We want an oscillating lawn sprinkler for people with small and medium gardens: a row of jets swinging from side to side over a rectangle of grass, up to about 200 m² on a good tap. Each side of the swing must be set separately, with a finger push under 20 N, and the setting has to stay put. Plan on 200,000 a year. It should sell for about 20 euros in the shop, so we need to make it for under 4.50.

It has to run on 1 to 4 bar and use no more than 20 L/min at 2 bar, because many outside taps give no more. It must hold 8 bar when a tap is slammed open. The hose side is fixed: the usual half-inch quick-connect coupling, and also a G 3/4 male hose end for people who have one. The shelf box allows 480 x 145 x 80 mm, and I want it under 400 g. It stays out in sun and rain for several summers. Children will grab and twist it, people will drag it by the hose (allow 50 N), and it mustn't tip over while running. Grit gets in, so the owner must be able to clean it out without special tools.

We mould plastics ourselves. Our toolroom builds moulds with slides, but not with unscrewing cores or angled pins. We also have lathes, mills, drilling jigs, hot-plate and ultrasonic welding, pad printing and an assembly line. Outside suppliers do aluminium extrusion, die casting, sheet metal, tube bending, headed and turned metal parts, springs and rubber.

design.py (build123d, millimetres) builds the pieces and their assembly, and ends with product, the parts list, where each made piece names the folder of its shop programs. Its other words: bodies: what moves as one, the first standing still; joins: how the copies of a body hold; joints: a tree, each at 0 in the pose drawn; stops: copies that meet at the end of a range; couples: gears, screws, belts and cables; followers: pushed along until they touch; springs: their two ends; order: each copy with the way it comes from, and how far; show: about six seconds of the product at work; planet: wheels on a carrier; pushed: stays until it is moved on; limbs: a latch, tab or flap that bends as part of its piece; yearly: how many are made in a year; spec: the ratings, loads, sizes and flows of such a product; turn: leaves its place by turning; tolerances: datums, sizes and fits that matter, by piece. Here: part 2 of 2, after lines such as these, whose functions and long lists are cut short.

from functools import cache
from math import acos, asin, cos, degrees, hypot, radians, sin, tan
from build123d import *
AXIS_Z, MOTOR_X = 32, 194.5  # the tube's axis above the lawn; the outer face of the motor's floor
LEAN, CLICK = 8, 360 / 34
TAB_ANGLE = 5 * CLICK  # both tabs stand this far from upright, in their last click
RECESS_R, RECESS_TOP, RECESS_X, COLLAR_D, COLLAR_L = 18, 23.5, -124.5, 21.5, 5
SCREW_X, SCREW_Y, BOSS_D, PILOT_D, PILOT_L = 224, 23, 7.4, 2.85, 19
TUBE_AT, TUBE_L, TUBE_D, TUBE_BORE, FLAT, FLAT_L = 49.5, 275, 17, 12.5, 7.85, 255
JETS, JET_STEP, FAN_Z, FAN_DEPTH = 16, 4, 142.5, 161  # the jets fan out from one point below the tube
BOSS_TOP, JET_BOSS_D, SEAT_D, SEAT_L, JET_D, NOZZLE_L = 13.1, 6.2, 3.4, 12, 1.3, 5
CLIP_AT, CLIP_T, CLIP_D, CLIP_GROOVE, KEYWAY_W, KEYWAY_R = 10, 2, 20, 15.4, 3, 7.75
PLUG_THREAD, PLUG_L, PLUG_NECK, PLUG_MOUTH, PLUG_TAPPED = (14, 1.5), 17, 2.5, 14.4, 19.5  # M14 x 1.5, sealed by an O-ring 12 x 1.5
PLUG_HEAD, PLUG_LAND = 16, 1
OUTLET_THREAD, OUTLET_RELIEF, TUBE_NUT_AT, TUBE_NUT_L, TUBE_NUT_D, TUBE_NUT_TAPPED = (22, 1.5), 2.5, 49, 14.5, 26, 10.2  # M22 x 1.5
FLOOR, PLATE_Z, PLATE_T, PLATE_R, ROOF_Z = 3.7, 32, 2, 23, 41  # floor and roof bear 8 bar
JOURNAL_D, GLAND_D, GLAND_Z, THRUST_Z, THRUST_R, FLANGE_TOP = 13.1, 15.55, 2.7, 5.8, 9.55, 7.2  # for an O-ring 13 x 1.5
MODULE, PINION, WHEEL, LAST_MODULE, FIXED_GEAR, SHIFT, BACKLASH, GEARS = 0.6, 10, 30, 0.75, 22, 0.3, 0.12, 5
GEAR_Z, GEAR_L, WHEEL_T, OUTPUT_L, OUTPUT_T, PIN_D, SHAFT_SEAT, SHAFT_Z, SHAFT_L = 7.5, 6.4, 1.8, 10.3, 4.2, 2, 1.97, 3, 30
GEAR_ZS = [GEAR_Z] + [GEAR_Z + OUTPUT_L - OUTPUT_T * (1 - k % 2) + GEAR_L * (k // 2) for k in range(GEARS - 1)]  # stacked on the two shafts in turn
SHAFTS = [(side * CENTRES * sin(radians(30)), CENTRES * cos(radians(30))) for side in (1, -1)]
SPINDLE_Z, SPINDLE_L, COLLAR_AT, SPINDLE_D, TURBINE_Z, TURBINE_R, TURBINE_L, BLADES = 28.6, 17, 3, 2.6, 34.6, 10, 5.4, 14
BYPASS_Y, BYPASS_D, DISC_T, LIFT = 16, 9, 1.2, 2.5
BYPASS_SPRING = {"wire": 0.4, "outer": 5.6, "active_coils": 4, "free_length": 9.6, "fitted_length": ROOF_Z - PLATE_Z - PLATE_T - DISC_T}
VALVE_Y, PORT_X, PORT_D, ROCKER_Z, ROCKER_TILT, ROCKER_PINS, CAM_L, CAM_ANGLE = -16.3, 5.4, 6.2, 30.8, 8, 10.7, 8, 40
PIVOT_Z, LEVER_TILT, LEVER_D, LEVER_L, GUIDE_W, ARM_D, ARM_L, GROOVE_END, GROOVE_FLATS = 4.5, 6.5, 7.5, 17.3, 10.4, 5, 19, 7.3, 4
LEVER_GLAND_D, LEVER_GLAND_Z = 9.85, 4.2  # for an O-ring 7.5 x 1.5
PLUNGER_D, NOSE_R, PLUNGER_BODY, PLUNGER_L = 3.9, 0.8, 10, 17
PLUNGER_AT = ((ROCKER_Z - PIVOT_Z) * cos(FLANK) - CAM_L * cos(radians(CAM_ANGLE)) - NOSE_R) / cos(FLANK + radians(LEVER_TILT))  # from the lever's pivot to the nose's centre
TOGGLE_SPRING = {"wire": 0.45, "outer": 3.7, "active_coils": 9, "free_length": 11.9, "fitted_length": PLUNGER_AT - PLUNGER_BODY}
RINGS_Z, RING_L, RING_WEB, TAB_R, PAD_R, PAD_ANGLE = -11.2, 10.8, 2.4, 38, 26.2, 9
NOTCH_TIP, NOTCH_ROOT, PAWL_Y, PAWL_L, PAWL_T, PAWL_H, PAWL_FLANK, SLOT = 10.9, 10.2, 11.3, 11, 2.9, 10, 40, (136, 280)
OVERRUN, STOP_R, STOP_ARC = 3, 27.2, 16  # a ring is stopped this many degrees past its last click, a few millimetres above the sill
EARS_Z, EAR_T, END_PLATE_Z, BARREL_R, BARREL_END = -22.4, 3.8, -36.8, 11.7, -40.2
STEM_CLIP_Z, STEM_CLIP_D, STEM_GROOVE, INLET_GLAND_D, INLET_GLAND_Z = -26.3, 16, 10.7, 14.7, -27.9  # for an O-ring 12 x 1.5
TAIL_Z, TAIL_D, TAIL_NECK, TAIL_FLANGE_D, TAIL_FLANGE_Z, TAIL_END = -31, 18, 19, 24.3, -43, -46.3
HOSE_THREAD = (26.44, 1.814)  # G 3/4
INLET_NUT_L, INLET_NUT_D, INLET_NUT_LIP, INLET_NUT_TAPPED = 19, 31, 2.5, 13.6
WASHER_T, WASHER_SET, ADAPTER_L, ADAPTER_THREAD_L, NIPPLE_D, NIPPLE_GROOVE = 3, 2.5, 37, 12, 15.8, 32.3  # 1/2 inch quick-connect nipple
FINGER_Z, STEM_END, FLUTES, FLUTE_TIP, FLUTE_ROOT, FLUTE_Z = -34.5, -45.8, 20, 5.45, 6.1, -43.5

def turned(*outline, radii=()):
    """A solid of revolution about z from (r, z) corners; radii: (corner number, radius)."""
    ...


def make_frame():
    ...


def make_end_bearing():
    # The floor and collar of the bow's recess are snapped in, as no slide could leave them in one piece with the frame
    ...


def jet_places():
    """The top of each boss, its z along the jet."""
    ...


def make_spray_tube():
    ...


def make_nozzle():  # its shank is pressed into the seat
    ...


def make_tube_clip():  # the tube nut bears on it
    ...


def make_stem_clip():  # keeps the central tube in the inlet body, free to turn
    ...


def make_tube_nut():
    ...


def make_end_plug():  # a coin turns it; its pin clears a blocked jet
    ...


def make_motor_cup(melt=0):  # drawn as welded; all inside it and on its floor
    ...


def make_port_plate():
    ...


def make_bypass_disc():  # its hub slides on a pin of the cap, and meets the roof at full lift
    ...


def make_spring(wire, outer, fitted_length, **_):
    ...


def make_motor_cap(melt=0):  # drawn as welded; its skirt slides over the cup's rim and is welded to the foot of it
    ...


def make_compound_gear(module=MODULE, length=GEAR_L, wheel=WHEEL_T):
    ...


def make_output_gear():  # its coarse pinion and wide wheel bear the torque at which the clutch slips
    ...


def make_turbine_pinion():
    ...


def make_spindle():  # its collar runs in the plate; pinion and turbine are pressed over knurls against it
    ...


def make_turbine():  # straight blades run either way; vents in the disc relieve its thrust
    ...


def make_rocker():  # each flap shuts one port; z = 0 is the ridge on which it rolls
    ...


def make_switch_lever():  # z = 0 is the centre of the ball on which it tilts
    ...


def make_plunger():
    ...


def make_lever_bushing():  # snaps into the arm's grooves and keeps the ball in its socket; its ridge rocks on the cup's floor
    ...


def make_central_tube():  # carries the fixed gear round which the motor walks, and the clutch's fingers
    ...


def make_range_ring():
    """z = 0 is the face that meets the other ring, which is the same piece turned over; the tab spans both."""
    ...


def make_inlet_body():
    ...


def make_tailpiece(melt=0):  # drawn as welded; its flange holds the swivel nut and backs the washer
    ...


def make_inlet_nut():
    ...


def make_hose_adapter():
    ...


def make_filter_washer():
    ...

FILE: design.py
def make_o_ring(bore, cord):
    with BuildPart() as ring:
        Torus((bore + cord) / 2, cord / 2)
    return ring.part


def make_gear_shaft():  # ISO 2338
    with BuildPart() as pin:
        Cylinder(PIN_D / 2, SHAFT_L, align=(Align.CENTER, Align.CENTER, Align.MIN))
        chamfer(pin.edges().filter_by(GeomType.CIRCLE), 0.2)
    return pin.part

def make_screw():  # pan-head tapping screw 3.5 x 16
    with BuildPart() as screw:
        add(turned((0, -16), (0.35, -16), (1.75, -13.2), (1.75, 0), (3.3, 0), (3.3, 1.7), (2.25, 2.9), (0, 2.9)))
        with Locations((0, 0, 2.9)):
            Box(3.6, 0.8, 3, mode=Mode.SUBTRACT)
            Box(0.8, 3.6, 3, mode=Mode.SUBTRACT)
    return screw.part


def meshed(centre, count, turn, other, other_count):
    """The angle at which a gear at other meshes with the one at centre."""
    line = Vector(1, 0).get_signed_angle(Vector(other) - Vector(centre), Vector(0, 0, 1))
    return line + 180 - (180 - count * (line - turn)) / other_count


FIXED = Plane((MOTOR_X, 0, AXIS_Z), (0, -1, 0), (-1, 0, 0)).location
BEARING = FIXED * Pos(0, 0, MOTOR_X - RECESS_X)
MOTOR = FIXED * Rot(0, 0, -LEAN)
TUBE = MOTOR * Pos(0, 0, TUBE_AT)
LEVER = MOTOR * Location((0, VALVE_Y, PIVOT_Z), (0, -LEVER_TILT, 0))
ROCKER = MOTOR * Location((0, VALVE_Y, ROCKER_Z), (0, -ROCKER_TILT, 0))
PLUNGER, DISC = LEVER * Pos(0, 0, PLUNGER_AT), MOTOR * Pos(0, BYPASS_Y, PLATE_Z + PLATE_T)
RINGS = [FIXED * Pos(0, 0, RINGS_Z + side * 0.05) * Rot(0, 0, side * TAB_ANGLE) * Rot(0, 90 - 90 * side, 0) for side in (1, -1)]
ADAPTER = FIXED * Location((0, 0, TAIL_END - WASHER_SET), (180, 0, 0))
STAGES = [FIXED_GEAR] + [WHEEL] * GEARS
TRAIN, before, turn = [], (0, 0), LEAN  # from the fixed gear up to the turbine's pinion
for centre, z, wheel in zip([SHAFTS[k % 2] for k in range(GEARS)] + [(0, 0)], GEAR_ZS + [SPINDLE_Z], STAGES):
    turn, before = meshed(before, wheel, turn, centre, PINION), centre
    TRAIN.append(MOTOR * Location((*centre, z), (0, 0, turn)))

if __name__ == "__main__":
    nozzle, gear, ring, shaft, screw = make_nozzle(), make_compound_gear(), make_range_ring(), make_gear_shaft(), make_screw()
    assembly = Compound(children=[
        Location() * make_frame(),  # Frame-1
        BEARING * make_end_bearing(),  # End bearing-1
        FIXED * make_inlet_body(),  # Inlet body-1
        *[Location((SCREW_X, y, AXIS_Z - EAR_T / 2), (180, 0, 0)) * screw for y in (-SCREW_Y, SCREW_Y)],  # Mounting screw
        FIXED * make_tailpiece(),  # Tailpiece-1
        FIXED * Pos(0, 0, TAIL_FLANGE_Z + INLET_NUT_LIP - INLET_NUT_L) * make_inlet_nut(),  # Inlet nut-1
        ADAPTER * Pos(0, 0, -(WASHER_T + WASHER_SET) / 2) * make_filter_washer(),  # Filter washer-1
        ADAPTER * make_hose_adapter(),  # Hose adapter-1
        ADAPTER * Pos(0, 0, NIPPLE_GROOVE) * make_o_ring(11.5, 2.5),  # Nipple O-ring-1
        FIXED * make_central_tube(),  # Central tube-1
        FIXED * Pos(0, 0, INLET_GLAND_Z - 1.1) * make_o_ring(12, 1.5),  # Inlet O-ring-1
        FIXED * Pos(0, 0, STEM_CLIP_Z) * make_stem_clip(),  # Stem clip-1
        *[place * ring for place in RINGS],  # Range ring
        MOTOR * make_motor_cup(),  # Motor cup-1
        MOTOR * Pos(0, 0, GLAND_Z + 1.1) * make_o_ring(13, 1.5),  # Motor O-ring-1
        *[MOTOR * Pos(*place, SHAFT_Z) * shaft for place in SHAFTS],  # Gear shaft
        TRAIN[0] * make_output_gear(),  # Output gear-1
        *[place * gear for place in TRAIN[1:GEARS]],  # Compound gear
        TRAIN[-1] * make_turbine_pinion(),  # Turbine pinion-1
        TRAIN[-1] * make_spindle(),  # Spindle-1
        MOTOR * Pos(0, 0, TURBINE_Z) * make_turbine(),  # Turbine-1
        MOTOR * make_port_plate(),  # Port plate-1
        DISC * make_bypass_disc(),  # Bypass disc-1
        DISC * Pos(0, 0, DISC_T) * make_spring(**BYPASS_SPRING),  # Bypass spring-1
        MOTOR * make_motor_cap(),  # Motor cap-1
        LEVER * make_switch_lever(),  # Switch lever-1
        LEVER * make_lever_bushing(),  # Lever bushing-1
        MOTOR * Pos(0, VALVE_Y, LEVER_GLAND_Z + 0.75) * make_o_ring(LEVER_D, 1.5),  # Lever O-ring-1
        LEVER * make_spring(**TOGGLE_SPRING),  # Toggle spring-1
        PLUNGER * make_plunger(),  # Plunger-1
        ROCKER * make_rocker(),  # Rocker-1
        TUBE * make_spray_tube(),  # Spray tube-1
        *[TUBE * place * nozzle for place in jet_places()],  # Nozzle
        TUBE * Pos(0, 0, -1.55 / 2) * make_o_ring(12, 2),  # Tube O-ring-1
        TUBE * Pos(0, 0, CLIP_AT) * make_tube_clip(),  # Tube clip-1
        MOTOR * Pos(0, 0, TUBE_NUT_AT) * make_tube_nut(),  # Tube nut-1
        TUBE * Pos(0, 0, TUBE_L) * make_end_plug(),  # End plug-1
        TUBE * Pos(0, 0, TUBE_L - PLUG_LAND - PLUG_NECK / 2) * make_o_ring(12, 1.5),  # Plug O-ring-1
    ])


GREY, BLACK, RED, WHITE = "#b3b7bb plastic", "#1d1d1b plastic", "#e51d12 plastic", "#e6e4dc plastic"
DOWNSTREAM, UPSTREAM, BELOW = [-1, 0, 0], [1, 0, 0], [0, 0, -1]
spot = lambda place, *point: list((place * Pos(*point)).position)
way = lambda place, *point: list((place * Pos(*point)).position - place.position)
made = lambda folder, material, finish, **more: {"folder": folder, "material": material, "finish": finish, **more}
thread = lambda male, size, z0, z1: [{"male": male, "d": size[0], "pitch": size[1], "from": [0, 0, z0], "to": [0, 0, z1]}]
o_ring = lambda size: {"bought": f"ORING {size}", "material": "rubber NBR"}
put = lambda copies, side, travel=40, **more: {"put": copies if isinstance(copies, list) else [copies], "from": side, "travel": travel, **more}
joint = lambda name, on, place, axis=(0, 0, 1), **more: {"name": name, "type": "hinge", "on": on, "moves": name, "at": spot(place), "axis": way(place, *axis), **more}
NOZZLES, GEAR_COPIES = [f"Nozzle-{k + 1}" for k in range(JETS)], ["Output gear-1", *[f"Compound gear-{k}" for k in range(1, GEARS)]]
GEAR_NAMES, TUBE_COPIES = [f"gear {k + 1}" for k in range(GEARS)], ["Spray tube-1", "Tube nut-1", "Tube clip-1", *NOZZLES]
FINGERS = [Rot(0, 0, 90 * k) for k in range(4)]
finger_box = lambda place: [[pick(pair) for pair in zip(spot(place, 3.1, -3.6, STEM_END - 0.3), spot(place, 6.4, 3.6, FINGER_Z - 0.1))] for pick in (min, max)]
TAB_RANGE = (2 * (PAD_ANGLE - TAB_ANGLE), OVERRUN)  # from the other tab to the ear
SWEEP = (LEAN - TAB_ANGLE - 7.6, LEAN + TAB_ANGLE + 7.6)  # with both tabs in their last click, until the lever is at its stop
GEARING = (-WHEEL / PINION) ** GEARS * FIXED_GEAR / PINION  # 535 turns of the turbine to one of the tube, the other way round
run = lambda sweep, seconds: {"move": {"turbine": sweep * GEARING}, "seconds": seconds, "steady": True}
throw = lambda angle: {"move": {"rocker": angle}, "seconds": 0.1}

product = {
    "name": "Oscillating lawn sprinkler",
    "yearly": 200000,
    "pieces": {
        "Frame": made("frame", "PP", GREY),  # a UV-stabilised grade, as is the end bearing
        "End bearing": made("end_bearing", "PP", GREY),
        "Inlet body": made("inlet_body", "ABS", BLACK),
        "Tailpiece": made("tailpiece", "ABS", BLACK),
        "Inlet nut": made("inlet_nut", "ABS", BLACK, threads=thread(False, HOSE_THREAD, 0, INLET_NUT_TAPPED)),
        "Hose adapter": made("hose_adapter", "ABS", BLACK, threads=thread(True, HOSE_THREAD, 0, ADAPTER_THREAD_L)),
        "Central tube": made("central_tube", "acetal (POM)", WHITE),
        "Stem clip": made("stem_clip", "acetal (POM)", WHITE),
        "Range ring": made("range_ring", "ASA", RED),
        "Motor cup": made("motor_cup", "ABS", BLACK),
        "Port plate": made("port_plate", "ABS", BLACK),
        "Motor cap": made("motor_cap", "ABS", BLACK, threads=thread(True, OUTLET_THREAD, TUBE_NUT_AT + 2, TUBE_AT + CLIP_AT - 2.5)),
        "Compound gear": made("compound_gear", "acetal (POM)", WHITE),
        "Output gear": made("output_gear", "acetal (POM)", WHITE),
        "Spindle": made("spindle", "stainless steel 304", "stainless steel 304"),
        "Bypass disc": made("bypass_disc", "acetal (POM)", WHITE),
        "Bypass spring": made("bypass_spring", "stainless steel 304", "stainless steel 304"),
        "Toggle spring": made("toggle_spring", "stainless steel 304", "stainless steel 304"),
        "Plunger": made("plunger", "stainless steel 304", "stainless steel 304"),
        "Turbine pinion": made("turbine_pinion", "acetal (POM)", WHITE),
        "Turbine": made("turbine", "acetal (POM)", WHITE),
        "Switch lever": made("switch_lever", "acetal (POM)", WHITE),
        "Lever bushing": made("lever_bushing", "acetal (POM)", WHITE),
        "Rocker": made("rocker", "acetal (POM)", WHITE),
        "Spray tube": made("spray_tube", "ABS", BLACK, threads=thread(False, PLUG_THREAD, TUBE_L - PLUG_TAPPED, TUBE_L - PLUG_LAND - PLUG_NECK)),
        "Nozzle": made("nozzle", "ASA", "#cfd0cc plastic"),
        "Tube clip": made("tube_clip", "acetal (POM)", WHITE),
        "Tube nut": made("tube_nut", "ABS", BLACK, threads=thread(False, OUTLET_THREAD, 0, TUBE_NUT_TAPPED)),
        "End plug": made("end_plug", "acetal (POM)", BLACK, threads=thread(True, PLUG_THREAD, -PLUG_L, -PLUG_LAND - PLUG_NECK)),
        "Mounting screw": {"bought": "TAPPING 3.5x16", "material": "stainless steel 304"},
        "Gear shaft": {"bought": f"ISO2338 {PIN_D}x{SHAFT_L}", "material": "stainless steel 304"},
        "Filter washer": {"bought": "hose filter washer 3/4 inch", "material": "rubber EPDM", "finish": "black rubber", "grams": 1.5},
        "Nipple O-ring": o_ring("11.5x2.5"), "Inlet O-ring": o_ring("12x1.5"), "Motor O-ring": o_ring("13x1.5"),
        "Lever O-ring": o_ring("7.5x1.5"), "Tube O-ring": o_ring("12x2"), "Plug O-ring": o_ring("12x1.5"),
    },

    "bodies": {
        "frame": ["Frame-1"],
        "clutch": ["Central tube-1", "Stem clip-1"],
        "sweep": ["Motor cup-1", "Motor cap-1", "Port plate-1", "Gear shaft-1", "Gear shaft-2", "Motor O-ring-1", "Lever O-ring-1", "Tube O-ring-1",
                  "Bypass spring-1", "End plug-1", "Plug O-ring-1", *TUBE_COPIES],
        **{name: [copy] for name, copy in zip(GEAR_NAMES, GEAR_COPIES)},
        "turbine": ["Turbine-1", "Spindle-1", "Turbine pinion-1"],
        "lever": ["Switch lever-1", "Lever bushing-1", "Toggle spring-1"],
        "plunger": ["Plunger-1"],
        "bypass": ["Bypass disc-1"],
        "rocker": ["Rocker-1"],
        "far tab": ["Range ring-1"],
        "near tab": ["Range ring-2"],
    },
    "joins": [
        ["Motor cap-1", "Motor cup-1", "weld"], ["Tailpiece-1", "Inlet body-1", "weld"],  # ultrasonic
        *[[f"Gear shaft-{k}", copy, "press"] for k in (1, 2) for copy in ("Motor cup-1", "Port plate-1")],
        ["Spindle-1", "Turbine-1", "press"], ["Spindle-1", "Turbine pinion-1", "press"],  # on knurls
        ["Lever bushing-1", "Switch lever-1", "snap"], ["Tube clip-1", "Spray tube-1", "snap"], ["Stem clip-1", "Central tube-1", "snap"],
        ["End bearing-1", "Frame-1", "snap"], ["Rocker-1", "Port plate-1", "snap"],
        *[[copy, "Spray tube-1", "press"] for copy in NOZZLES],
    ],
    "joints": [
        joint("clutch", "frame", FIXED, range=SWEEP, holds_by=["Central tube-1", "Tailpiece-1"]),
        joint("sweep", "clutch", MOTOR, range=SWEEP, holds_by=["Motor O-ring-1", "Central tube-1"]),
        *[joint(name, "sweep", place) for name, place in zip(GEAR_NAMES, TRAIN)],
        joint("turbine", "sweep", TRAIN[-1], range=sorted(end * GEARING for end in SWEEP)),
        joint("lever", "sweep", LEVER, (0, 1, 0), range=[0, 2 * LEVER_TILT], holds_by=["Lever O-ring-1", "Switch lever-1"]),
        joint("plunger", "lever", PLUNGER, type="slide", range=[PLUNGER_L - PLUNGER_AT, 0]),
        joint("rocker", "sweep", ROCKER, (0, 1, 0), range=[0, 2 * ROCKER_TILT], holds_by=["Plunger-1", "Rocker-1"]),
        joint("bypass", "sweep", DISC, type="slide", range=[0, LIFT], holds_by="load"),  # the water lifts it against its spring
        # A tab that is pushed past the lever's arm takes the motor along on its clutch
        joint("far tab", "frame", RINGS[0], range=TAB_RANGE, after={"clutch": -2 * 360 / FLUTES}, holds_by=["Range ring-1", "Inlet body-1"]),
        joint("near tab", "frame", RINGS[1], range=TAB_RANGE, after={"clutch": 3 * 360 / FLUTES}, holds_by=["Range ring-2", "Inlet body-1"]),
    ],

    "springs": [
        {"copy": "Toggle spring-1", "from": ["lever", spot(LEVER)], "to": ["plunger", spot(PLUNGER, 0, 0, -PLUNGER_BODY)]},
        {"copy": "Bypass spring-1", "from": ["bypass", spot(DISC, 0, 0, DISC_T)], "to": ["sweep", spot(MOTOR, 0, BYPASS_Y, ROOF_Z)]},
    ],
    "limbs": [
        *[{"name": f"pawl {k}", "of": f"Range ring-{k}", "box": [[-4.5, NOTCH_ROOT - 0.3, -0.5], [PAWL_L - 0.2, PAWL_Y + PAWL_T + 0.3, PAWL_H + 0.5]],
           "at": spot(place, PAWL_L - 0.2, PAWL_Y + PAWL_T / 2, PAWL_H / 2), "axis": way(place, 0, 0, -1), "range": [0, 2.7]} for k, place in enumerate(RINGS, 1)],
        *[{"name": f"finger {k}", "of": "Central tube-1", "box": finger_box(place), "at": spot(FIXED * place, 5, 0, FINGER_Z),
           "axis": way(FIXED * place, 0, 1, 0), "range": [0, 3.5]} for k, place in enumerate(FINGERS, 1)],
    ],
    "couples": [
        *[{"follows": name, "drive": drive, "ratio": -PINION / WHEEL, "between": [copy, pinion]}
          for name, drive, copy, pinion in zip(GEAR_NAMES, [*GEAR_NAMES[1:], "turbine"], GEAR_COPIES, [*GEAR_COPIES[1:], "Turbine pinion-1"])][::-1],
        {"follows": "sweep", "drive": "gear 1", "ratio": PINION / FIXED_GEAR, "between": ["Central tube-1", GEAR_COPIES[0]], "planet": True},
    ],
    "followers": [
        {"joint": "lever", "between": ["Switch lever-1", "Range ring-1", "Range ring-2"], "pushed": True},
        {"joint": "plunger", "between": ["Plunger-1", "Rocker-1"], "toward": 1},
        *[{"joint": f"pawl {k}", "between": [f"pawl {k}", "Inlet body-1"], "toward": -1} for k in (1, 2)],
        *[{"joint": f"finger {k}", "between": [f"finger {k}", "Tailpiece-1"], "toward": -1} for k in (1, 2, 3, 4)],
    ],
    "stops": [
        *[{"joint": "lever", "at": at, "between": ["Switch lever-1", "Motor cup-1"]} for at in (0, 2 * LEVER_TILT)],
        *[{"joint": "rocker", "at": at, "between": ["Rocker-1", "Port plate-1"]} for at in (0, 2 * ROCKER_TILT)],
        {"joint": "bypass", "at": 0, "between": ["Bypass disc-1", "Port plate-1"]}, {"joint": "bypass", "at": LIFT, "between": ["Bypass disc-1", "Motor cap-1"]},
        {"joint": "far tab", "at": TAB_RANGE[1], "between": ["Range ring-1", "Inlet body-1"]}, {"joint": "near tab", "at": TAB_RANGE[1], "between": ["Range ring-2", "Inlet body-1"]},
        {"joint": "far tab", "at": TAB_RANGE[0], "between": ["Range ring-1", "Range ring-2"]}, {"joint": "near tab", "at": TAB_RANGE[0], "between": ["Range ring-2", "Range ring-1"]},
    ],
    "order": [
        {"group": "plate", "steps": [{"put": ["Spindle-1"]}, put("Turbine pinion-1", UPSTREAM), put("Port plate-1", DOWNSTREAM), put("Turbine-1", DOWNSTREAM),
                                     put("Rocker-1", UPSTREAM)]},
        {"group": "stem", "steps": [{"put": ["Central tube-1"]}, put("Motor O-ring-1", UPSTREAM, 60)]},
        {"group": "swivel", "steps": [{"put": ["Tailpiece-1"]}, put("Inlet nut-1", DOWNSTREAM)]},
        {"group": "inlet", "steps": [{"put": ["Inlet body-1"]}, put("Inlet O-ring-1", UPSTREAM), put("@swivel", UPSTREAM)]},
        {"group": "tube", "steps": [
            {"put": ["Spray tube-1"]}, *[put(copy, way(TUBE * place, 0, 0, 1), 16) for copy, place in zip(NOZZLES, jet_places())],
            put("Tube nut-1", UPSTREAM), put("Tube clip-1", way(TUBE, 0, -1, 0), 25, aside={"Tube nut-1": [-13, 0, 0]})]},
        {"group": "motor", "steps": [
            {"put": ["Motor cup-1"]}, put("Lever O-ring-1", DOWNSTREAM), put("@stem", DOWNSTREAM, 85),
            put("Switch lever-1", way(LEVER, 0, 0, 1), 55), put("Lever bushing-1", way(LEVER, 0, 0, -1), 15), put(["Gear shaft-1", "Gear shaft-2"], DOWNSTREAM),
            *[put(copy, DOWNSTREAM) for copy in GEAR_COPIES], put("Toggle spring-1", way(LEVER, 0, 0, 1)), put("Plunger-1", way(LEVER, 0, 0, 1)),
            put("@plate", DOWNSTREAM), put("Bypass disc-1", DOWNSTREAM), put("Bypass spring-1", DOWNSTREAM), put("Motor cap-1", DOWNSTREAM),
            put("Range ring-1", UPSTREAM, 55), put("Range ring-2", UPSTREAM, 55), put("@inlet", UPSTREAM, 55), put("Stem clip-1", BELOW, 25),
            put("Tube O-ring-1", DOWNSTREAM), put("@tube", DOWNSTREAM)]},
        {"group": "plug", "steps": [{"put": ["End plug-1"]}, put("Plug O-ring-1", UPSTREAM)]},
        {"group": "adapter", "steps": [{"put": ["Hose adapter-1"]}, put("Nipple O-ring-1", UPSTREAM)]},
        {"put": ["Frame-1"]},
        {"put": ["@motor"], "turn": {"at": spot(BEARING), "axis": [0, 1, 0], "angle": 14}, "path": [[25, 0, -6], [0, 0, -60]]},  # swung up from below
        put("End bearing-1", DOWNSTREAM), put(["Mounting screw-1", "Mounting screw-2"], BELOW, 55),
        put("@plug", DOWNSTREAM, 60), put("Filter washer-1", UPSTREAM), put("@adapter", UPSTREAM),
    ],
    "show": [run(SWEEP[1], 1.5), throw(2 * ROCKER_TILT), run(SWEEP[0], 2.4), throw(0),
             {"move": {"far tab": -3 * CLICK}, "seconds": 0.8}, run(SWEEP[1] - 3 * CLICK, 1.6), throw(2 * ROCKER_TILT)],
    "tolerances": {  # only the press fit holds a nozzle against the water
        "Nozzle": {"features": [{"at": [SEAT_D / 2 + 0.04, 0, -NOZZLE_L / 2], "size": [-0.04, 0.03]}]},
        "Spray tube": {"features": [{"at": spot(place, 0, 0, -NOZZLE_L / 2), "size": "H9"} for place in jet_places()]},
    },
    "spec": {
        "size": [431, 128, 71], "grams": 315, "use": "outdoor, wet", "mates": [["Inlet nut-1", "G3/4"]],
        "work": [{"drive": "turbine", "by": "fluid", "out": "sweep", "travel": 121}],
        "loads": [{"in": copy, "bar": 8} for copy in ("Motor cup-1", "Motor cap-1", "Spray tube-1", "Inlet body-1")],
        "flows": [{"of": "water", "bar": 4, "in": spot(ADAPTER, 0, 0, ADAPTER_L - 2), "out": spot(TUBE * place), "bore": 1.1} for place in jet_places()[::JETS - 1]],
    },
}
